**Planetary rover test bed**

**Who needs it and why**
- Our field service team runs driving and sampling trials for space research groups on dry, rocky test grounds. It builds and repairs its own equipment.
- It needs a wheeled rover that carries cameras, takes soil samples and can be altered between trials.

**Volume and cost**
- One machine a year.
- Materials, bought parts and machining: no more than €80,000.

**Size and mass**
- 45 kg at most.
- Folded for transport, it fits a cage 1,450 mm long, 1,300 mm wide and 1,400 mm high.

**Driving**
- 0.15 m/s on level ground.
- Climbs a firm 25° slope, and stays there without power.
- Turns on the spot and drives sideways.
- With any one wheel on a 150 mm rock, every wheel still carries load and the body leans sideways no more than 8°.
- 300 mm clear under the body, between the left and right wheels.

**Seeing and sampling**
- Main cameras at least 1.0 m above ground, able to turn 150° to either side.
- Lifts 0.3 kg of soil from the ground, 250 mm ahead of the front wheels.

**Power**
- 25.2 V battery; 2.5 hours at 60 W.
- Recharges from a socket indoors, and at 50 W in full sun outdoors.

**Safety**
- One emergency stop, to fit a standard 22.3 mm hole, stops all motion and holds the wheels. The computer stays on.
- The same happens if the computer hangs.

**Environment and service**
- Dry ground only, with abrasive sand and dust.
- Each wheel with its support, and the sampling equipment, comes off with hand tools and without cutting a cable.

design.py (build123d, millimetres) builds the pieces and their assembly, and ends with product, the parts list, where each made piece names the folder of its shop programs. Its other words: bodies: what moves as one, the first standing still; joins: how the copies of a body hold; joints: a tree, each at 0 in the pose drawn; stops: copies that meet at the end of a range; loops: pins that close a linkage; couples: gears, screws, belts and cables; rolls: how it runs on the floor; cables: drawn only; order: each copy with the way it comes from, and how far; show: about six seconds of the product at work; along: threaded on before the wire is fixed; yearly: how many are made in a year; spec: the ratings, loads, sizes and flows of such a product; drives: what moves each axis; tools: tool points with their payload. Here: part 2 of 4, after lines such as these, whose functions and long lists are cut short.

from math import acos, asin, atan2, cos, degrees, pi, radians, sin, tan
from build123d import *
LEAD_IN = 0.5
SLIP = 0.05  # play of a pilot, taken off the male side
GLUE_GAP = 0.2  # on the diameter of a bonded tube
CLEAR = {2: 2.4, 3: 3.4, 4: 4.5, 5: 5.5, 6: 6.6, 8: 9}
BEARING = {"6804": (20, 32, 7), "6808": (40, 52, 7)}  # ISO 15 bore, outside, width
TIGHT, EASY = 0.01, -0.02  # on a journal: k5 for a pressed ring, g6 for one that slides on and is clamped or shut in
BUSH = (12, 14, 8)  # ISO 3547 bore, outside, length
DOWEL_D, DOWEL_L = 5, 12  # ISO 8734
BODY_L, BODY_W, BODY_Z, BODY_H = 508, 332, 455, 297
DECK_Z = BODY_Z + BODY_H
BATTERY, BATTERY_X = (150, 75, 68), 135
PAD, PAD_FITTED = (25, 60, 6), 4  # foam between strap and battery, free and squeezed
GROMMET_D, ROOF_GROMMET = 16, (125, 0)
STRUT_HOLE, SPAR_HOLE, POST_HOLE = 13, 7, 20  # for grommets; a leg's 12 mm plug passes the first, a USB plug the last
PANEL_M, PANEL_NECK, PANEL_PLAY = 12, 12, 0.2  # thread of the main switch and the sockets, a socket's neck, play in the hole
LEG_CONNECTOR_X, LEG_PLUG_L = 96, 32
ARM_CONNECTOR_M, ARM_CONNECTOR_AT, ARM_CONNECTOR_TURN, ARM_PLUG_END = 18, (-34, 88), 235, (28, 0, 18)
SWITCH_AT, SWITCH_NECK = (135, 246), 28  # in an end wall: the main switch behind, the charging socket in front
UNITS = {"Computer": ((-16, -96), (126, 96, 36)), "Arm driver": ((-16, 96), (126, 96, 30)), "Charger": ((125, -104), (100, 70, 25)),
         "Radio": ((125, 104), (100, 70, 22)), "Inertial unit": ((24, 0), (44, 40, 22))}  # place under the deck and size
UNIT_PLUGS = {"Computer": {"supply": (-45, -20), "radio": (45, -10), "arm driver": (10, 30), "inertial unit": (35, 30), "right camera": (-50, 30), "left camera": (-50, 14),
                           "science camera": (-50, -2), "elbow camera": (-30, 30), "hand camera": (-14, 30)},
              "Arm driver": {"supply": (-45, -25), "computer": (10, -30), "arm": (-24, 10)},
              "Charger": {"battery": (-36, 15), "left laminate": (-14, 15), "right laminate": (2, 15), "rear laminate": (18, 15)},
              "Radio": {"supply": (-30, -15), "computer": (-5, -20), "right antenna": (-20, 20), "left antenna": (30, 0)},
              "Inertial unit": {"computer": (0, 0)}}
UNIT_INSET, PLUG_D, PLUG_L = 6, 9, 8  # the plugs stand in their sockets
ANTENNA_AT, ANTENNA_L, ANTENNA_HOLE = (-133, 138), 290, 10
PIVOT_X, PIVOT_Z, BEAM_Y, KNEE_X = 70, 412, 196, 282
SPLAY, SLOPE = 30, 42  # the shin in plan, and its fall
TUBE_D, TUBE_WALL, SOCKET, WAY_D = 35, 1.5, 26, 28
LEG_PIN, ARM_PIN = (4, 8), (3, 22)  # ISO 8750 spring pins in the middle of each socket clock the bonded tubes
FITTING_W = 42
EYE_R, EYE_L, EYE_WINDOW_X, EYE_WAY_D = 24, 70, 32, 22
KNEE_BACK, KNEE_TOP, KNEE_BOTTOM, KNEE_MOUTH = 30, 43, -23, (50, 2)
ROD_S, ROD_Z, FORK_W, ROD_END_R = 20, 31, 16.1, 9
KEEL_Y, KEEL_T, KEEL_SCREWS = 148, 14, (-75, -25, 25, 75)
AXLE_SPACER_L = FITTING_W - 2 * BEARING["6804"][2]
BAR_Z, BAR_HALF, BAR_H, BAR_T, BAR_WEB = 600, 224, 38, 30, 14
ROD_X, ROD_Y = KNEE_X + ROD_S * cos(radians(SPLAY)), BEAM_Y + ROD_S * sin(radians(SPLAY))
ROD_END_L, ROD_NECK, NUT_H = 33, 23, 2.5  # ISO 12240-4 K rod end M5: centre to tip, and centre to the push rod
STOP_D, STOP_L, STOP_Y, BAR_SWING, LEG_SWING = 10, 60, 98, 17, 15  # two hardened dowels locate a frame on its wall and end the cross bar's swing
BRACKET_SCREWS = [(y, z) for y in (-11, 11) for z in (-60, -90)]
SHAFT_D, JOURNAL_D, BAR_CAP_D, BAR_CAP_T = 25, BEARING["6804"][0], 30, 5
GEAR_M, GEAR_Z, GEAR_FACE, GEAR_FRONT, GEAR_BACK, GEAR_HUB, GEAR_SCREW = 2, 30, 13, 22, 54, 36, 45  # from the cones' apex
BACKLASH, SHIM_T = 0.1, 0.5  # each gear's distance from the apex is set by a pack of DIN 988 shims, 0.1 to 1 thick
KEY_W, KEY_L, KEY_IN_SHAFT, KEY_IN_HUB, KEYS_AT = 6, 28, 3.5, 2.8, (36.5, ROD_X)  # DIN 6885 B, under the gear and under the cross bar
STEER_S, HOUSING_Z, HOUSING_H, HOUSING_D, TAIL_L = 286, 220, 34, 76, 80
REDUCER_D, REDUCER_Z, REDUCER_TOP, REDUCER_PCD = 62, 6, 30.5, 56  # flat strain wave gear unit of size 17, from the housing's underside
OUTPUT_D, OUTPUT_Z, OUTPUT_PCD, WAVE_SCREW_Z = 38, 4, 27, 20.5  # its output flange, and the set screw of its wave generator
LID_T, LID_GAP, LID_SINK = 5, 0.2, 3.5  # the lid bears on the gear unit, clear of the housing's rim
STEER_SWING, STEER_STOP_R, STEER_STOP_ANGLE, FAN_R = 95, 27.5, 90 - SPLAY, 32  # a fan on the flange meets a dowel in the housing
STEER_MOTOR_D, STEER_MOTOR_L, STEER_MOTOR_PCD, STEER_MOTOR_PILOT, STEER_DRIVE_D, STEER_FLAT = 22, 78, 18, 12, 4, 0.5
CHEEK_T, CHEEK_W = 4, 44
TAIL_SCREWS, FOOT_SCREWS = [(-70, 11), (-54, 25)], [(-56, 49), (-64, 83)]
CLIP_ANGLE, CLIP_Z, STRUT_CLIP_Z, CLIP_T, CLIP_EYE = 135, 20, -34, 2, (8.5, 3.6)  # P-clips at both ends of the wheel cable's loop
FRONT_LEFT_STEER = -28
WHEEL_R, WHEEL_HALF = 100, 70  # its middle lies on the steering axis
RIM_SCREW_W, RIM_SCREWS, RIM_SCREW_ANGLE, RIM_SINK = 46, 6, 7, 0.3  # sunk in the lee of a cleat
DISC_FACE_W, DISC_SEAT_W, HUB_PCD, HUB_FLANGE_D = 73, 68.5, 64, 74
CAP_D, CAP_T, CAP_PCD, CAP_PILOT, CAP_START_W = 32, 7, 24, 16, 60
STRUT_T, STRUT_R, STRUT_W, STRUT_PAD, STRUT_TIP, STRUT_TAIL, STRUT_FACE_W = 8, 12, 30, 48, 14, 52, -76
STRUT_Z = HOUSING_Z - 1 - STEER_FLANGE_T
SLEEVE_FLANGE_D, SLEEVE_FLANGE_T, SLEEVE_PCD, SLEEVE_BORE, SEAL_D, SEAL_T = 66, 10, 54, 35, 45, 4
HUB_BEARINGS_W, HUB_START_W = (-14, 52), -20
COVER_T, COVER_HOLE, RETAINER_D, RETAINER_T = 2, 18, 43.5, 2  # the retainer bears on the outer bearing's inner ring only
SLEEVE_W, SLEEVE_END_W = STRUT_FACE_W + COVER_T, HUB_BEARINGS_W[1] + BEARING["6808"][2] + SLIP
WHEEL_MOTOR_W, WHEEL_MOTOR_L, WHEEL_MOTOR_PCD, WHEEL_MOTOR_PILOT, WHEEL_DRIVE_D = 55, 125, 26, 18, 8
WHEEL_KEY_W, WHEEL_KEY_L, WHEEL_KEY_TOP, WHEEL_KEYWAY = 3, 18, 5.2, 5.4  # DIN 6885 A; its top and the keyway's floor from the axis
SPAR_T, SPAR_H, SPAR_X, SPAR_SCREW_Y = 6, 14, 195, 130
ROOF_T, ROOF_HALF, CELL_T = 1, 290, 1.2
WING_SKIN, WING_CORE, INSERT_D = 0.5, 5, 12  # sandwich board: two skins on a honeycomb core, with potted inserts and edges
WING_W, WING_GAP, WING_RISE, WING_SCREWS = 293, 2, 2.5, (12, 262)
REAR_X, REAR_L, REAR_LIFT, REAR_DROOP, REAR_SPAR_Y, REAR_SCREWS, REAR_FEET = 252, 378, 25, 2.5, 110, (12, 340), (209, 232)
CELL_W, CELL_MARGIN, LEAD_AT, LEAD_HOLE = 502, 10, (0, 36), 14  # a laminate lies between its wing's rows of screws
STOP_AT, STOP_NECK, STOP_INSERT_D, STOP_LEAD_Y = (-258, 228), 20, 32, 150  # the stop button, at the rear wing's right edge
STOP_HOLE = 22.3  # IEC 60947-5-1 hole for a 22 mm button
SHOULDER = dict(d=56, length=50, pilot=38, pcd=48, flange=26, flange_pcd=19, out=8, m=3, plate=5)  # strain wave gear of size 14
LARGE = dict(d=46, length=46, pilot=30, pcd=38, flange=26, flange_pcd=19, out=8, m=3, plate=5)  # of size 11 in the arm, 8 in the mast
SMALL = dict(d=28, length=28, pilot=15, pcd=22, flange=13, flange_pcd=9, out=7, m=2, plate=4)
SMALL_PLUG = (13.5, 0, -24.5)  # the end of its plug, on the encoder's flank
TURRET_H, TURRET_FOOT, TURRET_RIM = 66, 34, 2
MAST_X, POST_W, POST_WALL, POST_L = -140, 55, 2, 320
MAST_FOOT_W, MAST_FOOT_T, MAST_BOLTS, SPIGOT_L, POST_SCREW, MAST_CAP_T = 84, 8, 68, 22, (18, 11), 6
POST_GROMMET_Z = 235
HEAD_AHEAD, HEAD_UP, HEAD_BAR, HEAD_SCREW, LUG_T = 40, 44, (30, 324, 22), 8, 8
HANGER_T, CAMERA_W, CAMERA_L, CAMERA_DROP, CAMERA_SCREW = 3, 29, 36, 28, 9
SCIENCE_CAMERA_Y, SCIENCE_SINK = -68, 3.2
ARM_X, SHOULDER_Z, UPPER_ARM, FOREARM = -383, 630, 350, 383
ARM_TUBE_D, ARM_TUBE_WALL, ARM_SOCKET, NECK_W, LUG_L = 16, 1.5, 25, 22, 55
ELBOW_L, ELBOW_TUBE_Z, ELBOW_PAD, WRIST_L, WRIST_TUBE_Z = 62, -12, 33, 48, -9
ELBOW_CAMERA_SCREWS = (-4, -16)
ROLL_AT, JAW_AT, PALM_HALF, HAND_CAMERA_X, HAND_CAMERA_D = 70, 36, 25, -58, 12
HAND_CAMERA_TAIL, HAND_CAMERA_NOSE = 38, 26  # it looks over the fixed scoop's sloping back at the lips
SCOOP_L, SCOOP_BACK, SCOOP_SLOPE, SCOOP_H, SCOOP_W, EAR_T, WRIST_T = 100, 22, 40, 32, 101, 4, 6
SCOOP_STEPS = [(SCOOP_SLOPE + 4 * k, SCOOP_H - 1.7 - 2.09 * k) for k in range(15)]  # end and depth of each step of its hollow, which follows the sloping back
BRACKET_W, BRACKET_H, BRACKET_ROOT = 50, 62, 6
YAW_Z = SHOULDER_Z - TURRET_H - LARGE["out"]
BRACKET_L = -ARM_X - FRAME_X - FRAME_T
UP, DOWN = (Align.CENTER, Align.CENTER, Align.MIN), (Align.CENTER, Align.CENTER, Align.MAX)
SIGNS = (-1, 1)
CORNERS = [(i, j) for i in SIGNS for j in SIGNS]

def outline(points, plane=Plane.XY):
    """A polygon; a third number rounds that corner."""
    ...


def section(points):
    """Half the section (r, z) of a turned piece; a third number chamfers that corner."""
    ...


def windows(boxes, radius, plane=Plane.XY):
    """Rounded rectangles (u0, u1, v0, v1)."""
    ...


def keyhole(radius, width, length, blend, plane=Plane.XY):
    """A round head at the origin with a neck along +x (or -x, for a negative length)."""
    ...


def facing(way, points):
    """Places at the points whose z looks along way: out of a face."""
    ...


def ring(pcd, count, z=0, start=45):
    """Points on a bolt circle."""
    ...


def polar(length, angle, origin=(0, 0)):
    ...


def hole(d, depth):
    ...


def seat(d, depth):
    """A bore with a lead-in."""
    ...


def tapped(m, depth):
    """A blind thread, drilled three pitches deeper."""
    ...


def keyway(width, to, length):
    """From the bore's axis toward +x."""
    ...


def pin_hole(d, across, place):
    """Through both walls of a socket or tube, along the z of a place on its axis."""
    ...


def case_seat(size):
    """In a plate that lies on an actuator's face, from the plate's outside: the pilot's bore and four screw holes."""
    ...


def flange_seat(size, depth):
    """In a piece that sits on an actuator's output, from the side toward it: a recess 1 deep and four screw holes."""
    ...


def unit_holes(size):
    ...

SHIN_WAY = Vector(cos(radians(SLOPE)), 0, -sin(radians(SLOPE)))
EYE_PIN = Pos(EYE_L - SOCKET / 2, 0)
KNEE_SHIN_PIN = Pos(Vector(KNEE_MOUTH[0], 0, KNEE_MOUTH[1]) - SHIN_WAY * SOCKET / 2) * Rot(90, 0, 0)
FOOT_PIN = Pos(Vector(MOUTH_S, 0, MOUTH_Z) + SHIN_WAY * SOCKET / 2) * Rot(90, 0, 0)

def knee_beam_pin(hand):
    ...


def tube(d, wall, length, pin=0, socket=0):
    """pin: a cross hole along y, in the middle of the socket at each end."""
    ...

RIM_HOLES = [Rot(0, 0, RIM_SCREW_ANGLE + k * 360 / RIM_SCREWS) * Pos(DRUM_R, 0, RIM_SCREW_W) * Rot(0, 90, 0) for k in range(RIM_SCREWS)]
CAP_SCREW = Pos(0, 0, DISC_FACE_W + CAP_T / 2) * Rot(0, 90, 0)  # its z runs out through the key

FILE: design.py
def make_drive_cap():
    """Keyed to the gearmotor's shaft, with a set screw on the key."""
    pilot, top = (CAP_PILOT - SLIP) / 2, DISC_FACE_W + CAP_T
    with BuildPart() as cap:
        revolve(section([(WHEEL_DRIVE_D / 2, CAP_START_W, LEAD_IN), (pilot, CAP_START_W, LEAD_IN), (pilot, DISC_FACE_W), (CAP_D / 2, DISC_FACE_W), (CAP_D / 2, top, LEAD_IN), (WHEEL_DRIVE_D / 2, top)]), Axis.Z)
        with Locations((0, 0, top)):
            keyway(WHEEL_KEY_W, WHEEL_KEYWAY, top - CAP_START_W)
        with Locations(CAP_SCREW * Pos(0, 0, CAP_D / 2)):
            hole(4, CAP_D / 2)
        with Locations(*ring(CAP_PCD, 3, top, 60)):
            hole(CLEAR[3], CAP_T)
            hole(6, 3.2)
    return cap.part


# ---------------------------------------------------------------- Roof
def make_cross_spar():
    """Flat: x across the rover, y up from the deck."""
    root, length = (ROOF_HALF + WING_GAP / 2, SPAR_H), WING_W - 20
    tip = polar(length, WING_RISE, root)
    half = [(ROOF_HALF, 0), (tip[0], tip[1] - 11), tip, root]
    with BuildPart() as spar:
        extrude(outline(half + [(-x, y) for x, y in reversed(half)]), SPAR_T)
        with Locations(*[(y, SPAR_H / 2, SPAR_T) for y in (0, STOP_LEAD_Y)]):
            hole(SPAR_HOLE, SPAR_T)  # ways for the leads of rear laminate and stop button
        with Locations(*facing((0, 1, 0), [(i * SPAR_SCREW_Y, SPAR_H, SPAR_T / 2) for i in SIGNS])):
            hole(CLEAR[3], SPAR_H)
        for i in SIGNS:
            for at in WING_SCREWS:
                x, y = polar(at + WING_GAP / 2, WING_RISE, root)
                with Locations(*facing((*polar(1, 90 + i * WING_RISE), 0), [(i * x, y, SPAR_T / 2)])):
                    tapped(3, 7)
    return spar.part


def make_rear_spar():
    """Flat: x along the rover from the body's middle, y up from the deck."""
    root, start = (REAR_X, REAR_LIFT), SPAR_X + SPAR_T / 2 + 4
    tip = polar(REAR_L - 25, -REAR_DROOP, root)
    with BuildPart() as spar:
        extrude(outline([(start, 0), (tip[0], 0), tip, root, (REAR_X, SPAR_H, 2), (start, SPAR_H)]), SPAR_T)
        extrude(outline([(REAR_X + 48, 5, 1.5), (REAR_X + 200, 5, 1.5), (REAR_X + 200, 11, 1.5), (REAR_X + 48, 17, 1.5)]), SPAR_T, mode=Mode.SUBTRACT)
        with Locations(*facing((0, 1, 0), [(x, SPAR_H, SPAR_T / 2) for x in REAR_FEET])):
            hole(CLEAR[3], SPAR_H)
        with Locations(*facing((*polar(1, 90 - REAR_DROOP), 0), [(*polar(at, -REAR_DROOP, root), SPAR_T / 2) for at in REAR_SCREWS])):
            tapped(3, 7)
    return spar.part


ROOF_HOLES = [(i * SPAR_X, j * SPAR_SCREW_Y) for i, j in CORNERS] + [(x, j * REAR_SPAR_Y) for x in REAR_FEET for j in SIGNS]
SIDE_WING = dict(box=(-BODY_L / 2, BODY_L / 2, 0, WING_W), screws=[(i * SPAR_X, at) for i in SIGNS for at in WING_SCREWS], buttons=[],
                 cells=(-CELL_W / 2, CELL_W / 2, WING_SCREWS[0] + CELL_MARGIN, WING_SCREWS[1] - CELL_MARGIN))
REAR_WING = dict(box=(-ROOF_HALF, ROOF_HALF, 0, REAR_L), screws=[(i * REAR_SPAR_Y, at) for i in SIGNS for at in REAR_SCREWS], buttons=[STOP_AT],
                 cells=(ROOF_HALF - 3 - CELL_W, ROOF_HALF - 3, REAR_SCREWS[0] + CELL_MARGIN, REAR_SCREWS[1] - CELL_MARGIN))


def make_roof_panel():
    """Half the roof's middle; turned over, it is the other half. Each lifts off past the mast."""
    with BuildPart() as panel:
        extrude(windows([(-BODY_L / 2, REAR_X - 2, 0.4, ROOF_HALF)], 2), ROOF_T)
        extrude(windows([(MAST_X - POST_W / 2 - 3, MAST_X + POST_W / 2 + 3, -POST_W / 2 - 3, POST_W / 2 + 3)], 3), ROOF_T, mode=Mode.SUBTRACT)
        with Locations((0, 0, ROOF_T)):
            with Locations(*ROOF_HOLES):
                hole(CLEAR[3], ROOF_T)
            with Locations(ANTENNA_AT):
                hole(22, ROOF_T)
    return panel.part


def wing_layer(wing, thickness, screw_d, button_d):
    """A skin or the core; y runs outward from the wing's root. The laminate's lead goes through the hole near the root."""
    with BuildPart() as layer:
        extrude(windows([wing["box"]], 6), thickness)
        for d, points in ((screw_d, wing["screws"]), (button_d, wing["buttons"]), (LEAD_HOLE, [LEAD_AT])):
            for at in points:
                with Locations((*at, thickness)):
                    hole(d, thickness)
    return layer.part


def make_side_wing_skin():
    return wing_layer(SIDE_WING, WING_SKIN, CLEAR[3], STOP_HOLE)


def make_rear_wing_skin():
    return wing_layer(REAR_WING, WING_SKIN, CLEAR[3], STOP_HOLE)


# ---------------------------------------------------------------- Mast
SPIGOT_W = POST_W - 2 * POST_WALL - 0.2


def post_screws(z):
    """Screws on both flanks of the post, at this height."""
    return [p for j in SIGNS for p in facing((0, j, 0), [(i * POST_SCREW[0], j * POST_W / 2, z) for i in SIGNS])]


def make_mast_foot():
    with BuildPart() as foot:
        extrude(windows([(-MAST_FOOT_W / 2, MAST_FOOT_W / 2) * 2], 8), MAST_FOOT_T)
        extrude(windows([(-SPIGOT_W / 2, SPIGOT_W / 2) * 2], 3), MAST_FOOT_T + SPIGOT_L)
        with Locations((0, 0, MAST_FOOT_T + SPIGOT_L)):
            hole(44, MAST_FOOT_T + SPIGOT_L)
        with Locations((0, 0, MAST_FOOT_T)), GridLocations(MAST_BOLTS, MAST_BOLTS, 2, 2):
            hole(CLEAR[5], MAST_FOOT_T)
        with Locations(*post_screws(MAST_FOOT_T + POST_SCREW[1])):
            tapped(3, 9)
    return foot.part


def make_mast_post():
    with BuildPart() as post:
        Box(POST_W, POST_W, POST_L, align=UP)
        Box(POST_W - 2 * POST_WALL, POST_W - 2 * POST_WALL, POST_L, align=UP, mode=Mode.SUBTRACT)
        with Locations(*post_screws(POST_SCREW[1]), *post_screws(POST_L - POST_SCREW[1])):
            hole(CLEAR[3], POST_WALL)
        with Locations(*facing((0, 1, 0), [(0, POST_W / 2, POST_GROMMET_Z)])):
            hole(POST_HOLE, POST_WALL)
    return post.part


def make_mast_cap():
    """z from the post's top. The pan actuator hangs in it."""
    with BuildPart() as cap:
        extrude(windows([(-POST_W / 2 - 1, POST_W / 2 + 1) * 2], 2), MAST_CAP_T)
        extrude(windows([(-SPIGOT_W / 2, SPIGOT_W / 2) * 2], 3), -SPIGOT_L)
        with Locations(*facing((0, 0, -1), [(0, 0, -SPIGOT_L)])):
            seat(LARGE["d"] + 0.5, SPIGOT_L + MAST_CAP_T - LARGE["plate"])
        with Locations((0, 0, MAST_CAP_T)):
            case_seat(LARGE)
        with Locations(*post_screws(-POST_SCREW[1])):
            tapped(3, 9)
    return cap.part


def turret(size):
    """It stands on an upright actuator's output, at z = 0, and carries a level one of this size, whose output looks toward +y."""
    plate, foot, head = size["plate"], LARGE["d"] / 2, size["d"] / 2 + TURRET_RIM
    with BuildPart() as piece:
        with Locations((0, 0, -1)):
            Cylinder(foot, TURRET_FOOT + 1, align=UP)
        half = [(foot, TURRET_FOOT), (head, TURRET_H - 10), (head, TURRET_H + head, head - 0.5)]
        extrude(outline(half + [(-p[0], *p[1:]) for p in reversed(half)], Plane.XZ), plate / 2, both=True)
        with Locations(*facing((0, 0, -1), [(0, 0, -1)])):
            flange_seat(LARGE, TURRET_FOOT)
        with Locations(*ring(LARGE["flange_pcd"], 4, TURRET_FOOT)):
            hole(7, TURRET_FOOT - 20)
        with Locations(*facing((0, 1, 0), [(0, plate / 2, TURRET_H)])):
            case_seat(size)
    return piece.part


def make_turret():
    return turret(LARGE)


def make_tilt_arm():
    """On the tilt actuator's output: x ahead, y up."""
    front, back = HEAD_AHEAD + HEAD_BAR[0] / 2, HEAD_AHEAD - HEAD_BAR[0] / 2
    with BuildPart() as arm:
        extrude(outline([(-17, -17, 16), (17, -17, 16), (front, HEAD_UP - 14, 6), (front, HEAD_UP), (back - 6, HEAD_UP, 6), (-17, 14, 16)], Plane.XY.offset(-1)), LUG_T + 1)
        with Locations(*facing((0, 0, -1), [(0, 0, -1)])):
            flange_seat(LARGE, LUG_T + 1)
        with Locations(*facing((0, 1, 0), [(HEAD_AHEAD + i * HEAD_SCREW, HEAD_UP, LUG_T / 2) for i in SIGNS])):
            tapped(4, 10)
    return arm.part


HEAD_SCREW_Y = LARGE["out"] - LARGE["plate"] / 2 + LUG_T / 2


def make_camera_bar():
    """y along it, z up from its underside."""
    depth, length, height = HEAD_BAR
    with BuildPart() as bar:
        Box(*HEAD_BAR, align=UP)
        extrude(windows([(2 - depth / 2, depth / 2 - 2, j * y0, j * y1) for j in SIGNS for y0, y1 in ((18, -SCIENCE_CAMERA_Y - 6), (6 - SCIENCE_CAMERA_Y, length / 2 - 13))], 5.5), height - 2, mode=Mode.SUBTRACT)
        with Locations(*[(i * HEAD_SCREW, HEAD_SCREW_Y, height) for i in SIGNS]):
            hole(CLEAR[4], height)
            hole(8, 10)
        with Locations(*[(i * CAMERA_SCREW, SCIENCE_CAMERA_Y, height) for i in SIGNS]):
            hole(CLEAR[3], height)
            hole(6, SCIENCE_SINK)
        for j in SIGNS:
            with Locations(*facing((0, j, 0), [(i * CAMERA_SCREW, j * length / 2, height / 2) for i in SIGNS])):
                tapped(3, 8)
    return bar.part


def make_camera_hanger():
    """Flat: y up from the camera bar's underside."""
    half, top = HEAD_BAR[0] / 2 + 2, HEAD_BAR[2] + 6
    with BuildPart() as hanger:
        extrude(outline([(-half, -CAMERA_DROP - 10, 6), (half, -CAMERA_DROP - 10, 6), (half, top, 3), (-half, top, 3)]), HANGER_T)
        extrude(windows([(-10, 10, -CAMERA_DROP + 9, 2)], 4), HANGER_T, mode=Mode.SUBTRACT)
        with Locations(*[(i * CAMERA_SCREW, y, HANGER_T) for i in SIGNS for y in (HEAD_BAR[2] / 2, -CAMERA_DROP)]):
            hole(CLEAR[3], HANGER_T)
    return hanger.part


# ---------------------------------------------------------------- Arm
def make_arm_bracket():
    """z from the yaw actuator's face; its root lies toward +x."""
    plate, low = LARGE["plate"], LARGE["plate"] - BRACKET_H
    with BuildPart() as bracket:
        extrude(outline([(-BRACKET_W / 2, -BRACKET_W / 2, BRACKET_W / 2 - 0.5), (BRACKET_L, -BRACKET_W / 2), (BRACKET_L, BRACKET_W / 2), (-BRACKET_W / 2, BRACKET_W / 2, BRACKET_W / 2 - 0.5)]), plate)
        extrude(outline([(BRACKET_W / 2, 0), (BRACKET_W / 2, -4), (BRACKET_L - 14, low), (BRACKET_L, low), (BRACKET_L, 0)], Plane.XZ), BRACKET_W / 2, both=True)
        extrude(windows([(0, BRACKET_L - BRACKET_ROOT, 3.5 - BRACKET_W / 2, BRACKET_W / 2 - 3.5)], 6.5), low, mode=Mode.SUBTRACT)
        with Locations((0, 0, plate)):
            case_seat(LARGE)
        with Locations(*facing((1, 0, 0), [(BRACKET_L, y, BAR_Z + z - YAW_Z) for y, z in BRACKET_SCREWS])):
            hole(CLEAR[4], BRACKET_ROOT)
    return bracket.part


def make_arm_turret():
    return turret(SHOULDER)


def socket_pin(mouth, z):
    """The place of the cross pin in an arm socket that opens toward +x."""
    return Pos(mouth - ARM_SOCKET / 2, 0, z) * Rot(90, 0, 0)


def make_arm_lug():
    """On an actuator's output, at z = 0; the tube leaves along +x."""
    with BuildPart() as lug:
        extrude(keyhole(16, NECK_W, LUG_L, 8, Plane.XY.offset(-1)), NECK_W + 1)
        with Locations((LUG_L - ARM_SOCKET - 4, 0, LUG_T)):
            Box(LUG_L, LUG_L, NECK_W, align=(Align.MAX, Align.CENTER, Align.MIN), mode=Mode.SUBTRACT)
        with Locations(*facing((0, 0, -1), [(0, 0, -1)])):
            flange_seat(LARGE, NECK_W)
        with Locations(*facing((1, 0, 0), [(LUG_L, 0, NECK_W / 2)])):
            seat(ARM_TUBE_D + GLUE_GAP, ARM_SOCKET)
        pin_hole(ARM_PIN[0], NECK_W, socket_pin(LUG_L, NECK_W / 2))
    return lug.part


def joint_housing(size, length, tube_z, pad=0):
    """A cup for an actuator whose face lies at z = 0; the tube leaves along +x. pad: a flat toward -x for a camera."""
    low, radius = tube_z - NECK_W / 2, size["d"] / 2 + 2.5
    with BuildPart() as housing:
        extrude(keyhole(radius, NECK_W, length, 8, Plane.XY.offset(low)), size["plate"] - low)
        if pad:
            extrude(outline([polar(radius, 120), (-pad, 10), (-pad, -10), polar(radius, 240)], Plane.XY.offset(low)), size["plate"] - low)
            with Locations(*facing((-1, 0, 0), [(-pad, 0, z) for z in ELBOW_CAMERA_SCREWS])):
                tapped(3, 6)
        with Locations(*facing((0, 0, -1), [(0, 0, low)])):
            seat(size["d"] + 0.5, -low)
        with Locations((0, 0, size["plate"])):
            case_seat(size)
        with Locations(*facing((1, 0, 0), [(length, 0, tube_z)])):
            seat(ARM_TUBE_D + GLUE_GAP, ARM_SOCKET)
        pin_hole(ARM_PIN[0], NECK_W, socket_pin(length, tube_z))
    return housing.part


def make_elbow_housing():
    return joint_housing(LARGE, ELBOW_L, ELBOW_TUBE_Z, ELBOW_PAD)


def make_wrist_housing():
    return joint_housing(SMALL, WRIST_L, WRIST_TUBE_Z)


UPPER_TUBE_L, FORE_TUBE_L = UPPER_ARM - LUG_L - ELBOW_L + 2 * ARM_SOCKET, FOREARM - LUG_L - WRIST_L + 2 * ARM_SOCKET
ROLL_Z = WRIST_TUBE_Z - SMALL["out"]  # the roll axis, in line with the forearm


def make_upper_arm_tube():
    return tube(ARM_TUBE_D, ARM_TUBE_WALL, UPPER_TUBE_L, ARM_PIN[0], ARM_SOCKET)


def make_forearm_tube():
    return tube(ARM_TUBE_D, ARM_TUBE_WALL, FORE_TUBE_L, ARM_PIN[0], ARM_SOCKET)


def make_wrist_bracket():
    """On the pitch actuator's output, at z = 0; the roll actuator lies along +x."""
    half, plate = SMALL["d"] / 2 + 1, SMALL["plate"]
    with BuildPart() as bracket:
        extrude(outline([(-11, -11, 10.5), (11, -11), (ROLL_AT - 20, -half), (ROLL_AT + plate, -half), (ROLL_AT + plate, half), (ROLL_AT - 20, half), (11, 11), (-11, 11, 10.5)], Plane.XY.offset(-0.5)), WRIST_T + 0.5)
        extrude(outline([(-half, ROLL_Z - half, half - 0.5), (half, ROLL_Z - half, half - 0.5), (half, 0), (-half, 0)], Plane.YZ.offset(ROLL_AT)), plate)
        with Locations(*facing((0, 0, -1), [(0, 0, -0.5)])):
            hole(SMALL["flange"], 0.5)
        with Locations(*ring(SMALL["flange_pcd"], 4, WRIST_T)):
            hole(CLEAR[2], WRIST_T)
        with Locations(*facing((1, 0, 0), [(ROLL_AT + plate, 0, ROLL_Z)])):
            case_seat(SMALL)
    return bracket.part


JAW_FACE = PALM_HALF - SMALL["out"]


def make_palm():
    """A fork on the roll actuator's output, at z = 0. The jaw's actuator lies across it, along y; the lug toward -x, on the fixed scoop's side, holds a camera."""
    half, plate = SMALL["d"] / 2 + 1, SMALL["plate"]
    with BuildPart() as palm:
        extrude(outline([(-half, -PALM_HALF), (half, -PALM_HALF), (half, JAW_FACE + plate), (-half, JAW_FACE + plate), (-half, 9, 6), (HAND_CAMERA_X - 9, 9, 8.5), (HAND_CAMERA_X - 9, -9, 8.5), (-half, -9, 6)]), EAR_T)
        for y, thickness in ((JAW_FACE, plate), (-PALM_HALF, 5)):
            extrude(outline([(-half, 0), (half, 0), (half, JAW_AT + half, half - 0.5), (-half, JAW_AT + half, half - 0.5)], Plane.XZ.offset(-y)), -thickness)
        with Locations(*ring(SMALL["flange_pcd"], 4, EAR_T)):
            hole(CLEAR[2], EAR_T)
        with Locations((HAND_CAMERA_X, 0, EAR_T)):
            hole(HAND_CAMERA_D + 0.1, EAR_T)
        with Locations(*facing((0, 1, 0), [(0, JAW_FACE + plate, JAW_AT)])):
            case_seat(SMALL)
        with Locations(*facing((0, -1, 0), [(0, -PALM_HALF, JAW_AT)])), PolarLocations(SMALL["flange_pcd"] / 2, 4, 45):
            hole(2, 5)
    return palm.part


def make_scoop():
    """The jaw's axis along z, its ear on z = 0, its tip toward +x, its mouth at y = 0. Two of them close on each other."""
    far, near = [s * SCOOP_W / 2 - PALM_HALF for s in SIGNS]
    with BuildPart() as scoop:
        extrude(outline([(SCOOP_BACK, 0), (SCOOP_L, 0), (SCOOP_L, 0.6), (SCOOP_SLOPE, SCOOP_H, 8), (SCOOP_BACK, SCOOP_H, 4)], Plane.XY.offset(far)), near - far)
        extrude(outline([(-9, -9, 8.5), (9, -9, 6), (SCOOP_BACK - 3, 0, 6.5), (SCOOP_BACK + 8, 0), (SCOOP_BACK + 8, SCOOP_H), (SCOOP_BACK, SCOOP_H, 4), (-9, 7, 8.5)]), EAR_T)
        for end, depth in SCOOP_STEPS:
            extrude(windows([(SCOOP_BACK + 2.5, end, far + 1.5, near - 1.5)], 4.5, Plane.XZ), -depth, mode=Mode.SUBTRACT)
        with Locations(*ring(SMALL["flange_pcd"], 4, EAR_T)):
            hole(CLEAR[2], EAR_T)
    return scoop.part


# ---------------------------------------------------------------- Bought parts
def screw(standard, m, length):
    """ISO 4762 cap, ISO 7380 button or ISO 10642 countersunk screw; the shank points to -z."""
    tip = [(0, -length), (m / 2, -length, 0.1 * m)]
    head_r = {2: 1.9, 3: 2.75, 4: 3.5, 5: 4.25, 6: 5, 8: 6.5}[m]
    head, top, key = {"ISO4762": ([(m / 2, 0), (head_r, 0), (head_r, m, 0.1 * m)], m, 0.8 * m),
                      "ISO7380": ([(m / 2, 0), (0.95 * m, 0), (0.95 * m, 0.09 * m), (0.75 * m, 0.35 * m), (0.4 * m, 0.55 * m)], 0.55 * m, 0.6 * m),
                      "ISO10642": ([(m / 2, -0.62 * m), (1.12 * m, 0)], 0, 0.6 * m)}[standard]
    with BuildPart() as piece:
        revolve(section(tip + head + [(0, top)]), Axis.Z)
        with BuildSketch(Plane.XY.offset(top)):
            RegularPolygon(key / 2, 6, major_radius=False)
        extrude(amount=-0.4 * m, mode=Mode.SUBTRACT)
    return piece.part


def set_screw(m, length):
    """ISO 4026; its top face at z = 0."""
    with BuildPart() as piece:
        revolve(section([(0, -length), (m / 2, -length, 0.12 * m), (m / 2, 0), (0, 0)]), Axis.Z)
        with BuildSketch():
            RegularPolygon(m / 4, 6, major_radius=False)
        extrude(amount=-0.39 * length, mode=Mode.SUBTRACT)
    return piece.part


def bearing_ring(number, outer):
    bore, outside, width = BEARING[number]
    split = bore / 2 + 0.16 * (outside - bore)
    with BuildPart() as piece:
        revolve(section([(split + 0.3, 0), (outside / 2, 0, 0.3), (outside / 2, width, 0.3), (split + 0.3, width)] if outer else [(bore / 2, 0, 0.3), (split, 0), (split, width), (bore / 2, width, 0.3)]), Axis.Z)
    return piece.part


def make_key():
    """It stands on the keyseat's floor, toward +x."""
    with BuildPart() as key:
        Box(KEY_W, KEY_W, KEY_L, align=(Align.MIN, Align.CENTER, Align.CENTER))
    return key.part


def shim(bore, outside):
    return tube(outside, (outside - bore - 0.1) / 2, SHIM_T)


def spring_pin(d, length):
    """A coiled pin, as it sits in its hole; its outer end at z = 0."""
    with BuildPart() as pin:
        revolve(section([(d / 4, -length), (d / 2 + 0.02, -length, 0.3), (d / 2 + 0.02, 0, 0.3), (d / 4, 0)]), Axis.Z)
    return pin.part


def make_steering_reducer():
    """Circular spline and outer race of the cross roller bearing; z from the housing's underside."""
    inside, outside = OUTPUT_D / 2 + 0.03, (REDUCER_D - SLIP) / 2
    with BuildPart() as case:
        revolve(section([(inside, REDUCER_Z), (outside, REDUCER_Z, 0.3), (outside, REDUCER_TOP, 0.3), (inside, REDUCER_TOP), (inside, 14.03), (24.03, 14.03), (24.03, 8.97), (inside, 8.97)]), Axis.Z)
        with Locations(*ring(REDUCER_PCD, 6, REDUCER_TOP, 30)):
            hole(CLEAR[3], REDUCER_TOP)
    return case.part


def make_steering_reducer_output():
    """Flexspline, inner race and output flange."""
    r, top = (OUTPUT_D - SLIP) / 2, REDUCER_TOP - 1
    with BuildPart() as output:
        revolve(section([(0, OUTPUT_Z), (r, OUTPUT_Z, 0.3), (r, 9), (24, 9), (24, 14), (r, 14), (r, top), (r - 1, top, 0.3), (r - 1, 16), (0, 16)]), Axis.Z)
        with Locations(*facing((0, 0, -1), ring(OUTPUT_PCD, 4, OUTPUT_Z))):
            hole(5, 9)
    return output.part


WAVE_SCREW, WAVE_HUB_R = Pos(0, 0, WAVE_SCREW_Z) * Rot(0, 90, 0), 7


def make_wave_generator():
    bore, cam, top = STEER_DRIVE_D / 2, OUTPUT_D / 2 - 1.1, REDUCER_TOP - 1
    with BuildPart() as generator:
        revolve(section([(bore, WAVE_SCREW_Z - 3), (WAVE_HUB_R, WAVE_SCREW_Z - 3), (WAVE_HUB_R, WAVE_SCREW_Z + 3), (cam, WAVE_SCREW_Z + 3, LEAD_IN), (cam, top), (bore, top, 0.3)]), Axis.Z)
        with Locations(WAVE_SCREW * Pos(0, 0, WAVE_HUB_R)):
            hole(3, WAVE_HUB_R)
    return generator.part


def make_hub_seal():
    r = BEARING["6808"][1] / 2
    with BuildPart() as seal:
        revolve(section([(SEAL_D / 2 - 0.1, 0), (r, 0), (r, SEAL_T, 0.3), (r - 1, SEAL_T), (r - 1, 1.2), (SEAL_D / 2 - 0.1, 0.8)]), Axis.Z)
    return seal.part


def mitre_gear(keyed):
    """Stock straight mitre gear, plain or with keyway and set screw; the cones' apex at the origin."""
    cone = GEAR_M * GEAR_Z / 2 / sin(radians(45))
    toe = 1 - GEAR_FACE / cone
    on_back_cone = lambda h: polar(h, -45, polar(cone, 45))
    involute = lambda r: tan(a := acos(cone * cos(radians(20)) / r)) - a
    flank = []
    for h in (-1.25 * GEAR_M, -GEAR_M / 2, 0, GEAR_M / 2, GEAR_M):
        r, z = on_back_cone(h)
        half = degrees(((pi * GEAR_M - BACKLASH) / 4 / cone + involute(cone) - involute(cone + h)) * (cone + h) / r)
        flank.append((r / z, half))
    teeth = [polar(slope, 360 / GEAR_Z * k + s * half) for k in range(GEAR_Z) for s in SIGNS for slope, half in flank[::-s]]
    tip, root = on_back_cone(GEAR_M), on_back_cone(-1.25 * GEAR_M)
    with BuildPart() as gear:
        loft([outline([(x * z, y * z) for x, y in teeth], Plane.XY.offset(z)) for z in (GEAR_FRONT - 3, GEAR_FRONT + 13)], ruled=True)
        revolve(section([(0, GEAR_FRONT), (root[0] * toe - 0.5, GEAR_FRONT), (tip[0] * toe + 0.5, tip[1] * toe - 0.5), (tip[0] + 0.5, tip[1] - 0.5), on_back_cone(-5), (0, on_back_cone(-5)[1])]), Axis.Z, mode=Mode.INTERSECT)
        with Locations((0, 0, GEAR_BACK)):
            Cylinder(GEAR_HUB / 2, GEAR_BACK - GEAR_FRONT - 4, align=DOWN)
            hole(JOURNAL_D, GEAR_BACK)
        with Locations(*facing((0, 0, -1), [(0, 0, GEAR_FRONT)]), (0, 0, GEAR_BACK)):
            seat(JOURNAL_D, 1)
        if keyed:
            with Locations((0, 0, GEAR_BACK)):
                keyway(KEY_W, JOURNAL_D / 2 + KEY_IN_HUB, GEAR_BACK)
            with Locations(*facing((1, 0, 0), [(GEAR_HUB / 2, 0, GEAR_SCREW)])):
                hole(5, GEAR_HUB / 2)
    return gear.part


def make_rod_end():
    """M5 male rod end: the ball's centre at the origin, its pin along y, the shank toward +z."""
    with BuildPart() as eye:
        Cylinder(ROD_END_R, 6, rotation=(90, 0, 0))
        Cylinder(2.5, ROD_END_L, align=UP)
        Sphere(5.6, mode=Mode.SUBTRACT)
    return eye.part


def make_rod_end_ball():
    """Its ball, with high-misalignment collars; the pin along z."""
    with BuildPart() as ball:
        Sphere(5.55)
        Cylinder(3.4, FORK_W - 0.1)
        Cylinder(2.52, FORK_W, mode=Mode.SUBTRACT)
    return ball.part


def make_lock_nut():
    with BuildPart() as nut:
        with BuildSketch():
            RegularPolygon(4, 6, major_radius=False)
            Circle(2.5, mode=Mode.SUBTRACT)
        extrude(amount=NUT_H)
    return nut.part


def dowel(d, length):
    with BuildPart() as pin:
        revolve(section([(0, 0), (d / 2, 0, LEAD_IN), (d / 2, length, LEAD_IN), (0, length)]), Axis.Z)
    return pin.part


def make_bush():
    """0.03 tight in its seat, with 0.04 of play on the shaft."""
    return tube(BUSH[1] + 0.03, (BUSH[1] - BUSH[0] + 0.01) / 2, BUSH[2])


def make_battery_pad():
    with BuildPart() as pad:
        Box(*PAD, align=DOWN)
    return pad.part


def make_p_clip():
    """Its screw along z at the origin, the cable along y."""
    with BuildPart() as clip:
        with BuildSketch(Plane.XZ):
            with Locations((-4, 0)):
                Rectangle(CLIP_EYE[0] + 4, CLIP_T, align=Align.MIN)
            with Locations(CLIP_EYE):
                Circle(CLIP_EYE[1] - 0.05)
                Circle(2.6, mode=Mode.SUBTRACT)
        extrude(amount=4, both=True)
        with Locations((0, 0, CLIP_T)):
            hole(3.2, CLIP_T)
    return clip.part


def loom_at(d):
    """A tied loom's distance from the arm tube's axis."""
    return (ARM_TUBE_D + d) / 2 + 0.1

def cable_tie(d):
    """Round an arm tube along z and a loom of this diameter, which lies toward +x."""
    loom = (loom_at(d), 0)
    with BuildPart() as tie:
        for band, mode in ((1, Mode.ADD), (0, Mode.SUBTRACT)):
            large, small = ARM_TUBE_D / 2 + band, d / 2 + 0.2 + band
            turn = degrees(acos((large - small) / loom[0]))
            with BuildSketch():
                Circle(large)
                with Locations(loom):
                    Circle(small)
                Polygon(polar(large, -turn), polar(small, -turn, loom), polar(small, turn, loom), polar(large, turn), align=None)
            extrude(amount=1.8, both=True, mode=mode)
    return tie.part


def plug(end, direction, d=PLUG_D, length=PLUG_L):
    """A plug in its socket; its cable leaves the end in this direction."""
    with Locations(*facing(direction, [end])):
        Cylinder(d / 2 - 1, length, align=DOWN)
        with Locations((0, 0, -length / 2)):
            Cylinder(d / 2, length / 2, align=DOWN)


def drive_case(steps, pilot, shaft, pcd, m):
    """Gearhead, motor and encoder (diameter, length) behind a face at z = 0, with a pilot and four threads."""
    with BuildPart() as case:
        z = 0
        for d, length in steps:
            with Locations((0, 0, z)):
                Cylinder(d / 2, length, align=DOWN)
            z -= length
        Cylinder((pilot - SLIP) / 2, 1.5, align=UP)
        with Locations((0, 0, 1.5)):
            hole(shaft + 0.06, 9.55)
        with Locations((0, 0, -4.95)):
            hole(shaft + 2.1, 3.1)
        with Locations(*ring(pcd, 4)):
            hole(m, 2 * m + 1)
    return case.part


def drive_shaft(d, length):
    with BuildPart() as shaft:
        with Locations((0, 0, -8)):
            Cylinder(d / 2 + 1, 3, align=UP)
            Cylinder((d + EASY) / 2, length + 8, align=UP)
    return shaft.part


def make_wheel_gearmotor_shaft():
    """With its key, toward +x."""
    length = DISC_FACE_W + CAP_T - WHEEL_MOTOR_W - 0.5
    with BuildPart() as shaft:
        add(drive_shaft(WHEEL_DRIVE_D, length))
        with BuildSketch(Plane.YZ):
            with Locations((0, length - 0.5 - WHEEL_KEY_L / 2)):
                SlotOverall(WHEEL_KEY_L, WHEEL_KEY_W, rotation=90)
        extrude(amount=WHEEL_KEY_TOP)
    return shaft.part


def make_steering_gearmotor_shaft():
    """With a flat toward +x."""
    with BuildPart() as shaft:
        add(drive_shaft(STEER_DRIVE_D, 21))
        with Locations((STEER_DRIVE_D / 2 - STEER_FLAT, 0, 10)):
            Box(STEER_DRIVE_D, STEER_DRIVE_D, 11, align=(Align.MIN, Align.CENTER, Align.MIN), mode=Mode.SUBTRACT)
    return shaft.part


def make_wheel_gearmotor():
    """Gearhead, motor, brake and encoder."""
    return drive_case([(32, 50), (25, 50), (28, 16), (24, WHEEL_MOTOR_L - 116)], WHEEL_MOTOR_PILOT, WHEEL_DRIVE_D, WHEEL_MOTOR_PCD, 3)


def make_steering_gearmotor():
    return drive_case([(STEER_MOTOR_D, 36), (STEER_MOTOR_D - 4, 4), (STEER_MOTOR_D, 24), (STEER_MOTOR_D - 4, 3), (STEER_MOTOR_D, STEER_MOTOR_L - 67)], STEER_MOTOR_PILOT, STEER_DRIVE_D, STEER_MOTOR_PCD, 2)


def actuator_case(size):
    d, length = size["d"], size["length"]
    with BuildPart() as case:
        add(drive_case([(d, length / 2), (0.75 * d, length / 4), (0.6 * d, length / 4)], size["pilot"], size["flange"] - SLIP, size["pcd"], size["m"]))
        if size is SMALL:
            plug(SMALL_PLUG, (1, 0, 0), 6, 6)
        else:
            plug((0, 0, -length - PLUG_L), (0, 0, -1))
    return case.part


def actuator_output(size):
    with BuildPart() as output:
        with Locations((0, 0, size["out"])):
            Cylinder((size["flange"] - SLIP) / 2, size["out"] + 8, align=DOWN)
        with Locations((0, 0, -8)):
            Cylinder(size["flange"] / 2 + 0.95, 3, align=UP)
        with Locations(*ring(size["flange_pcd"], 4, size["out"])):
            hole(size["m"], 2 * size["m"] + 2)
    return output.part


def unit(name):
    """A cased electronic unit; its threaded face at z = 0, its body and its plugs below."""
    size = UNITS[name][1]
    with BuildPart() as case:
        extrude(windows([(-size[0] / 2, size[0] / 2, -size[1] / 2, size[1] / 2)], 3), -size[2])
        with Locations(*unit_holes(size)):
            hole(3, 7)
        for at in UNIT_PLUGS[name].values():
            plug((*at, -size[2] - PLUG_L), (0, 0, -1))
    return case.part


def make_battery():
    with BuildPart() as pack:
        extrude(windows([(-BATTERY[0] / 2, BATTERY[0] / 2, -BATTERY[1] / 2, BATTERY[1] / 2)], 8), BATTERY[2])
    return pack.part


def grommet(wall, hole_d=GROMMET_D, grips=0):
    """For a wall from z = 0 to wall. grips: the diameter of the one cable that it seals round."""
    r, inner = hole_d / 2, hole_d / 2 - (2 if hole_d > 10 else 1.5)
    with BuildPart() as piece:
        revolve(section([(inner, -1.5), (r + 1.5, -1.5, 1), (r + 1.5, 0), (r, 0), (r, wall), (r + 1.5, wall), (r + 1.5, wall + 1.5, 1), (inner, wall + 1.5)]), Axis.Z)
        if grips:
            Cylinder(r, wall, align=UP)
            with Locations((0, 0, wall)):
                hole(grips, wall)
    return piece.part


def panel_part(thread, below, profile):
    """A switch, socket or antenna: its threaded neck points to -z from the face that bears on the panel."""
    with BuildPart() as piece:
        revolve(section([(0, -below), (thread / 2, -below), (thread / 2, 0), *profile, (0, profile[-1][1])]), Axis.Z)
    return piece.part


def panel_nut(thread):
    with BuildPart() as nut:
        with BuildSketch():
            RegularPolygon(thread / 2 + 2.5, 6, major_radius=False)
            Circle(thread / 2, mode=Mode.SUBTRACT)
        extrude(amount=3)
    return nut.part


def make_antenna():
    return panel_part(ANTENNA_HOLE, 14, [(9, 0), (9, 24), (6.5, 30), (4.5, ANTENNA_L - 16), (5.5, ANTENNA_L - 14), (5.5, ANTENNA_L, 2)])


def make_stop_button():
    return panel_part(22, STOP_NECK, [(15, 0), (15, 8), (10, 8), (10, 24), (20, 24), (20, 34, 4)])


def make_main_switch():
    return panel_part(PANEL_M, SWITCH_NECK, [(9, 0), (9, 3), (6, 3), (6, 12, 1)])


def make_charging_socket():
    """With its cap on."""
    return panel_part(PANEL_M, SWITCH_NECK, [(8, 0), (8, 2), (7, 2), (7, 7, 1)])


def make_leg_connector():
    """A panel socket with a motor's plug in it. The plug is 12 across, and passes every way in the leg."""
    return panel_part(PANEL_M, PANEL_NECK, [(8, 0), (8, 3), (6, 3), (6, LEG_PLUG_L - 6), (3.5, LEG_PLUG_L)])


def make_arm_connector():
    """A panel socket with the arm loom's elbow plug in it."""
    with BuildPart() as connector:
        add(panel_part(ARM_CONNECTOR_M, PANEL_NECK, [(12, 0), (12, 3), (9, 3), (9, ARM_PLUG_END[2] + 10, 2)]))
        with Locations(*facing((1, 0, 0), [ARM_PLUG_END])):
            Cylinder(7, ARM_PLUG_END[0], align=DOWN)
    return connector.part


def wing_core(wing):
    return wing_layer(wing, WING_CORE, INSERT_D + GLUE_GAP, STOP_INSERT_D + GLUE_GAP)


def insert(d, bore):
    """It takes a screw's or nut's load through the sandwich."""
    return tube(d, (d - bore) / 2, WING_CORE)


def laminate(wing):
    """A thin solar laminate, with the gaps between its cells."""
    u0, u1, v0, v1 = wing["cells"]
    with BuildPart() as sheet:
        extrude(windows([wing["cells"]], 3), CELL_T)
        with Locations(((u0 + u1) / 2, (v0 + v1) / 2, CELL_T)):
            with GridLocations((u1 - u0) / 8, 0, 7, 1):
                Box(2, v1 - v0 - 10, 0.2, align=DOWN, mode=Mode.SUBTRACT)
            with GridLocations(0, (v1 - v0) / 4, 1, 3):
                Box(u1 - u0 - 10, 2, 0.2, align=DOWN, mode=Mode.SUBTRACT)
    return sheet.part


def make_mast_camera():
    """It looks toward -x; both flanks have threads."""
    with BuildPart() as camera:
        Box(CAMERA_L, CAMERA_W, CAMERA_W)
        plug((CAMERA_L / 2 + PLUG_L, 0, 0), (1, 0, 0))
        with Locations(*facing((-1, 0, 0), [(-44, 0, 0)])):
            Cylinder(14, 20, align=DOWN)
            Cylinder(11, 26, align=DOWN)
            hole(22, 2)
        for j in SIGNS:
            with Locations(*facing((0, j, 0), [(i * CAMERA_SCREW, j * CAMERA_W / 2, 0) for i in SIGNS])):
                hole(3, 7)
    return camera.part


def make_science_camera():
    """It hangs under the camera bar, by its top face at z = 0, and looks toward -x."""
    depth = HEAD_BAR[0]
    with BuildPart() as camera:
        Box(depth, CAMERA_W, CAMERA_W, align=DOWN)
        plug((depth / 2 + PLUG_L, 0, -CAMERA_W / 2), (1, 0, 0))
        with Locations(*facing((-1, 0, 0), [(-depth / 2 - 5, 0, -CAMERA_W / 2)])):
            Cylinder(8, 5, align=DOWN)
            hole(12, 1)
        with Locations(*[(i * CAMERA_SCREW, 0) for i in SIGNS]):
            hole(3, 8)
    return camera.part


ELBOW_CAMERA_PLUG = (16 + PLUG_L - ELBOW_PAD, 0, -86)


def make_elbow_camera():
    """A stereo camera, in the elbow housing's coordinates; it looks toward -y."""
    with BuildPart() as camera:
        extrude(windows([(-10, 10, -96, 2)], 4, Plane.YZ.offset(-ELBOW_PAD)), -12)
        extrude(windows([(-10, 10, -96, -36)], 4, Plane.YZ.offset(-ELBOW_PAD)), 16)
        with Locations(*facing((0, -1, 0), [(2 - ELBOW_PAD, -16, z) for z in (-48, -84)])):
            Cylinder(7, 6, align=DOWN)
            hole(9, 1)
        with Locations(*facing((-1, 0, 0), [(-ELBOW_PAD - 12, 0, z) for z in ELBOW_CAMERA_SCREWS])):
            hole(CLEAR[3], 12)
        plug(ELBOW_CAMERA_PLUG, (1, 0, 0))
    return camera.part


def make_hand_camera():
    """A barrel camera that looks toward +z, with a shoulder at z = 0."""
    with BuildPart() as camera:
        revolve(section([(0, -HAND_CAMERA_TAIL), (HAND_CAMERA_D / 2, -HAND_CAMERA_TAIL, 1), (HAND_CAMERA_D / 2, 0), (8, 0), (8, HAND_CAMERA_NOSE, 1),
                         (5, HAND_CAMERA_NOSE), (5, HAND_CAMERA_NOSE - 1), (0, HAND_CAMERA_NOSE - 1)]), Axis.Z)
        plug((0, 0, -HAND_CAMERA_TAIL - PLUG_L), (0, 0, -1))
    return camera.part


# ---------------------------------------------------------------- Places, bodies and order of assembly
# Cap screws are class 12.9, the others 10.9; all are set with medium threadlocker
X, Y, Z = Vector(1, 0, 0), Vector(0, 1, 0), Vector(0, 0, 1)
places, bodies, joins, joints, loops, stops, couples, drives = {}, {"body": []}, [], [], [], [], [], []


def frame(origin, x_dir, z_dir):
    return Plane(origin=origin, x_dir=x_dir, z_dir=z_dir).location


def point(place, *xyz):
    return (place * Pos(*xyz)).position


def way(place, *xyz):
    return point(place, *xyz) - place.position


def put(piece, place, body="body"):
    """Places one copy and gives its name."""
    places.setdefault(piece, []).append(place)
    bodies.setdefault(body, []).append(name := f"{piece}-{len(places[piece])}")
    return name


def step(copies, direction=None, travel=60):
    copies = [copies] if isinstance(copies, str) else list(copies)
    return {"put": copies} if direction is None else {"put": copies, "from": [round(v, 6) for v in direction], "travel": travel}


def group(name, steps, direction, travel):
    return [{"group": name, "steps": steps}, step("@" + name, direction, travel)]


def screws(kind, place, points, body="body", travel=60):
    """One step: screws at these points of place, their heads toward its +z."""
    return step([put(kind, place * Pos(p), body) for p in points], way(place, 0, 0, 1), travel)


def bearing(number, place, inner_body, outer_body, direction, travel=60):
    """One step: both rings. Gives the step and the rings' names."""
    rings = [put(f"Bearing {number} inner", place, inner_body), put(f"Bearing {number} outer", place, outer_body)]
    return step(rings, direction, travel), *rings


def join(kind, *pairs):
    joins.extend([a, b, kind] for a, b in pairs)


def hinge(name, on, moves, place, limits=None):
    joints.append({"name": name, "type": "hinge", "on": on, "moves": moves, "at": list(place.position), "axis": list(way(place, 0, 0, 1)), **({"range": limits} if limits else {})})


def drive(joint, by, rated, peak, speed, brake=False):
    drives.append({"joint": joint, "by": by, "rated": rated, "peak": peak, "speed": speed, "brake": brake})


FLIP = Rot(180, 0, 0)
LEG_NAMES = {(-1, -1): "front left", (-1, 1): "front right", (1, -1): "rear left", (1, 1): "rear right"}
BAR_NAMES = {-1: "front bar", 1: "rear bar"}
AT_FLOOR, AT_DECK = Pos(0, 0, BODY_Z), Pos(0, 0, DECK_Z)
at_end = lambda i, x, z: frame((i * x, 0, z), i * Y, i * X)
at_side = lambda j, y, z: frame((0, j * y, z), -j * X, j * Y)
at_knee = lambda i, j: Pos(i * KNEE_X, j * BEAM_Y, PIVOT_Z) * Rot(0, 0, degrees(atan2(j * sin(radians(SPLAY)), i * cos(radians(SPLAY)))))
at_housing = lambda i, j: at_knee(i, j) * Pos(STEER_S, 0, HOUSING_Z - PIVOT_Z)
at_steering = lambda i, j: Pos(at_housing(i, j).position) * Rot(0, 0, 90 - 90 * j + (FRONT_LEFT_STEER if (i, j) == (-1, -1) else 0))
at_wheel = lambda i, j: at_steering(i, j) * Pos(0, 0, WHEEL_R - HOUSING_Z) * Rot(-90, 0, 0)
at_housing_clip = lambda i, j: at_housing(i, j) * Rot(0, 0, -i * j * CLIP_ANGLE) * frame((HOUSING_D / 2, 0, CLIP_Z), i * j * Y, X)
tyres = []


def pin_step(piece, place, body, fitting, tube_copy):
    """One step: a spring pin, driven flush into a fitting and through its tube."""
    pin = put(piece, place, body)
    join("press", (pin, fitting), (pin, tube_copy))
    return step(pin, way(place, 0, 0, 1), 30)


def wheel_steps(i, j):
    """The hub on its sleeve, the gearmotor inside, then disc, cap and drum."""
    at, name = at_wheel(i, j), LEG_NAMES[i, j]
    fork, wheel, out = f"{name} steering", f"{name} wheel", way(at, 0, 0, 1)
    hub, seal = put("Hub", at, wheel), put("Hub seal", at * Pos(0, 0, HUB_START_W + 1), wheel)
    (first, inner_1, outer_1), (second, inner_2, outer_2) = (bearing("6808", at * Pos(0, 0, w), fork, wheel, s * out) for s, w in zip(SIGNS, HUB_BEARINGS_W))
    sleeve, drum = put("Sleeve", at, fork), put("Drum", at, wheel)
    motor = [put("Wheel gearmotor", at * Pos(0, 0, WHEEL_MOTOR_W), fork), put("Wheel gearmotor shaft", at * Pos(0, 0, WHEEL_MOTOR_W), wheel)]
    join("press", (outer_1, hub), (outer_2, hub), (seal, hub), (inner_1, sleeve), (inner_2, sleeve))
    hinge(wheel, fork, wheel, frame(at.position, X - out * X.dot(out), -j * out))
    drive(wheel, motor, 6, 12, 100, brake=True)
    tyres.append([wheel, drum])
    return [step(hub), first, step(seal, -out), step(sleeve, -out, 160), second, step(motor, -out, 180), step(put("Bearing retainer", at * Pos(0, 0, SLEEVE_END_W), fork), out),
            screws("Cap screw M3x12", at, ring(WHEEL_MOTOR_PCD, 4, SLEEVE_END_W + RETAINER_T), fork), step(put("Disc", at, wheel), out),
            screws("Countersunk screw M4x10", at, ring(HUB_PCD, 6, DISC_FACE_W, 30), wheel), step(put("Drive cap", at, wheel), out),
            screws("Cap screw M3x8", at, ring(CAP_PCD, 3, DISC_FACE_W + CAP_T - 3.2, 60), wheel), screws("Set screw M4x10", at * CAP_SCREW, [(0, 0, WHEEL_KEY_TOP + 10)], wheel, 20),
            step(drum, -out, 150), *[screws("Countersunk screw M3x8", at * p, [(0, 0, -RIM_SINK)], wheel) for p in RIM_HOLES], step(put("Sleeve cover", at, fork), -out)]


def steering_steps(i, j):
    """The gear unit in its housing, the lid with gearmotor and wave generator, then flange, strut and wheel."""
    at, turned, name = at_housing(i, j), at_steering(i, j), LEG_NAMES[i, j]
    leg, fork, rotor = f"{name} leg", f"{name} steering", f"{name} steering rotor"
    housing, stop = put("Steering housing", at, leg), put("Dowel 5x12", at * Pos(*polar(STEER_STOP_R, i * j * STEER_STOP_ANGLE), REDUCER_Z - DOWEL_L), leg)
    reducer, generator = [put("Steering reducer", at, leg), put("Steering reducer output", turned, fork)], put("Wave generator", at, rotor)
    lid, seat_of_motor = at * Pos(0, 0, HOUSING_H), at * Pos(0, 0, HOUSING_H + LID_T) * FLIP
    motor = [put("Steering gearmotor", seat_of_motor, leg), put("Steering gearmotor shaft", seat_of_motor, rotor)]
    flange, strut, wheel = put("Steering flange", turned, fork), turned * Pos(0, 0, STRUT_Z - HOUSING_Z), at_wheel(i, j)
    strut_copy, strut_grommet = put("Strut", strut, fork), put("Strut grommet", wheel * Pos(0, 0, STRUT_FACE_W - STRUT_T), fork)
    clips = [(at_housing_clip(i, j), leg), (strut * frame((-CLIP_EYE[0], STRUT_FACE_W - STRUT_T, STRUT_CLIP_Z), X, -Y), fork)]
    join("press", (stop, housing))
    join("snap", (strut_grommet, strut_copy))
    ends = [s * STEER_SWING - (FRONT_LEFT_STEER if (i, j) == (-1, -1) else 0) for s in SIGNS]
    hinge(fork, leg, fork, at, ends)
    hinge(rotor, leg, rotor, at)
    stops.extend({"joint": fork, "at": end, "between": [flange, stop]} for end in ends)
    couples.append({"follows": rotor, "drive": fork, "ratio": -100, "between": [generator, reducer[1]], "unit": True})
    drive(fork, motor, 12, 20, 30)
    lid_steps = [step(put("Steering lid", lid, leg)), step(motor, Z), screws("Cap screw M2x6", lid * FLIP, ring(STEER_MOTOR_PCD, 4, -2), leg),
                 step(generator, -Z), screws("Set screw M3x5", at * WAVE_SCREW, [(0, 0, STEER_DRIVE_D / 2 - STEER_FLAT + 5)], rotor, 20)]
    return [step(housing), step(stop, -Z), step(reducer, Z), *group(f"{name} lid", lid_steps, Z, 60), screws("Cap screw M3x35", lid, ring(REDUCER_PCD, 6, LID_T - LID_SINK, 30), leg, 120),
            step(flange, -Z), step(strut_copy, -Z), screws("Countersunk screw M5x25", strut * FLIP, ring(OUTPUT_PCD, 4, STRUT_T), fork),
            *group(f"{name} wheel unit", wheel_steps(i, j), way(wheel, 0, 0, 1), 160),
            screws("Button screw M5x20", wheel * FLIP, ring(SLEEVE_PCD, 2, STRUT_T - STRUT_FACE_W, 90), fork), step(strut_grommet, way(wheel, 0, 0, -1)),
            *[s for place, body in clips for s in (step(put("P-clip", place, body), way(place, 0, 0, 1)), screws("Button screw M3x6", place, [(0, 0, CLIP_T)], body))]]


def rod_steps(i, j):
    """Both rod ends in the push rod, with their lock nuts."""
    name = LEG_NAMES[i, j]
    leg, rod, bar = f"{name} leg", f"{name} rod", BAR_NAMES[i]
    lower, upper = at_knee(i, j) * Pos(ROD_S, 0, ROD_Z), frame((i * ROD_X, j * ROD_Y, BAR_Z), Y, -Z)
    joints.append({"name": rod, "type": "ball", "on": leg, "moves": rod, "at": list(lower.position), "axis": [0, 0, 1]})
    loops.append({"between": [rod, bar], "type": "ball", "at": list(upper.position), "axis": [1, 0, 0]})
    steps = [step(put("Push rod", lower, rod))]
    for end, body, direction in ((lower, leg, -Z), (upper, bar, Z)):
        steps += [step(put("Lock nut", end * Pos(0, 0, ROD_NECK - NUT_H), rod), direction), step([put("Rod end", end, rod), put("Rod end ball", end * Rot(90, 0, 0), body)], direction)]
    return steps


def leg_steps(i, j):
    """The bonded and pinned leg, its steering unit between the cheeks, and its push rod."""
    name, out = LEG_NAMES[i, j], j * Y
    leg, at_k, at_h = f"{name} leg", at_knee(i, j), at_housing(i, j)
    at_eye, down = frame((i * PIVOT_X, j * BEAM_Y, PIVOT_Z), i * X, out), way(at_k, *SHIN_WAY)
    knee_copy, eye, foot = put("Knee A" if i == j else "Knee B", at_k, leg), put("Leg eye", at_eye, leg), put("Foot", at_h, leg)
    beam = put("Beam tube", frame(point(at_eye, EYE_L - SOCKET, 0, 0), Z, i * X), leg)
    shin = put("Shin tube", frame(point(at_k, KNEE_MOUTH[0], 0, KNEE_MOUTH[1]) - down * SOCKET, way(at_k, 0, 1, 0).cross(down), down), leg)
    join("glue", (beam, knee_copy), (beam, eye), (shin, knee_copy), (shin, foot))
    hinge(leg, "body", leg, frame(at_eye.position, X, -i * Y), [-LEG_SWING, LEG_SWING])
    steps = [step(knee_copy), step(beam, -i * X), step(eye, -i * X), step(shin, down), step(foot, down)]
    for place, *pair in ((at_eye * EYE_PIN, eye, beam), (at_k * knee_beam_pin(i * j), knee_copy, beam), (at_k * KNEE_SHIN_PIN, knee_copy, shin), (at_h * FOOT_PIN, foot, shin)):
        steps += [pin_step("Spring pin 4x8", flank * Pos(0, 0, FITTING_W / 2), leg, *pair) for flank in (place, place * FLIP)]
    for s, z in zip(SIGNS, (-FITTING_W / 2, FITTING_W / 2 - BEARING["6804"][2])):
        fitted, _, outer = bearing("6804", at_eye * Pos(0, 0, z), "body", leg, s * out)
        join("press", (outer, eye))
        steps += [fitted] if s > 0 else [fitted, step(put("Axle spacer", at_eye * Pos(0, 0, -AXLE_SPACER_L / 2)), out)]
    steps += group(f"{name} steering unit", steering_steps(i, j), -Z, 60)
    for s in SIGNS:
        cheek = at_h * frame((0, s * (FITTING_W + CHEEK_T) / 2 + CHEEK_T / 2, 0), X, -Y)
        flank = at_h * frame((0, s * (FITTING_W / 2 + CHEEK_T), 0), X, s * Y)
        steps += [step(put("Cheek", cheek, leg), way(flank, 0, 0, 1)), screws("Button screw M5x12", flank, [(x, -s * z, 0) for x, z in TAIL_SCREWS + FOOT_SCREWS], leg)]
    pin = at_k * frame((ROD_S, -i * j * (FITTING_W / 2 - 5), ROD_Z), X, -i * j * Y)
    steps += [*group(f"{name} push rod", rod_steps(i, j), Z, 60), screws("Cap screw M5x35", pin, [(0, 0, 0)], leg)]
    cap = at_eye * Pos(0, 0, FITTING_W / 2)
    return [*group(f"{name} corner", steps, out, 120), step(put("Axle cap", cap), out), screws("Cap screw M8x20", cap, [(0, 0, 4)]),
            screws("Cap screw M5x30", at_end(i, ROD_X + BAR_T / 2, BAR_Z), [(i * j * ROD_Y, 0, 0)], BAR_NAMES[i])]


def actuator(kind, joint, on, moves, case, output, limits, ratings):
    """Places an actuator's two parts and its joint. Gives their names."""
    parts = [put(f"{kind} actuator", case, on), put(f"{kind} actuator output", output, moves)]
    hinge(joint, on, moves, case, limits)
    drive(joint, parts, *ratings)
    return parts


def case_screws(size, case, body):
    return screws("Cap screw M2x8" if size is SMALL else "Button screw M3x10", case, ring(size["pcd"], 4, size["plate"]), body, 20)


def flange_screws(size, kind, piece, z, body, travel=30):
    return screws(kind, piece, ring(size["flange_pcd"], 4, z), body, travel)


ON_LARGE, ON_SMALL = Pos(0, 0, LARGE["out"]), Pos(0, 0, SMALL["out"])
ON_TURRET = ON_LARGE * frame((0, -LARGE["plate"] / 2, TURRET_H), -X, Y)  # from the upright actuator's face to the level one's

# The floor, with keels and axles below it and boards, battery and differential on it
floor = put("Floor", AT_FLOOR)
axles = [put("Axle", frame((i * PIVOT_X, 0, PIVOT_Z), X, Y)) for i in SIGNS]
keels = [put("Keel", at_side(j, KEEL_Y, PIVOT_Z)) for j in SIGNS]
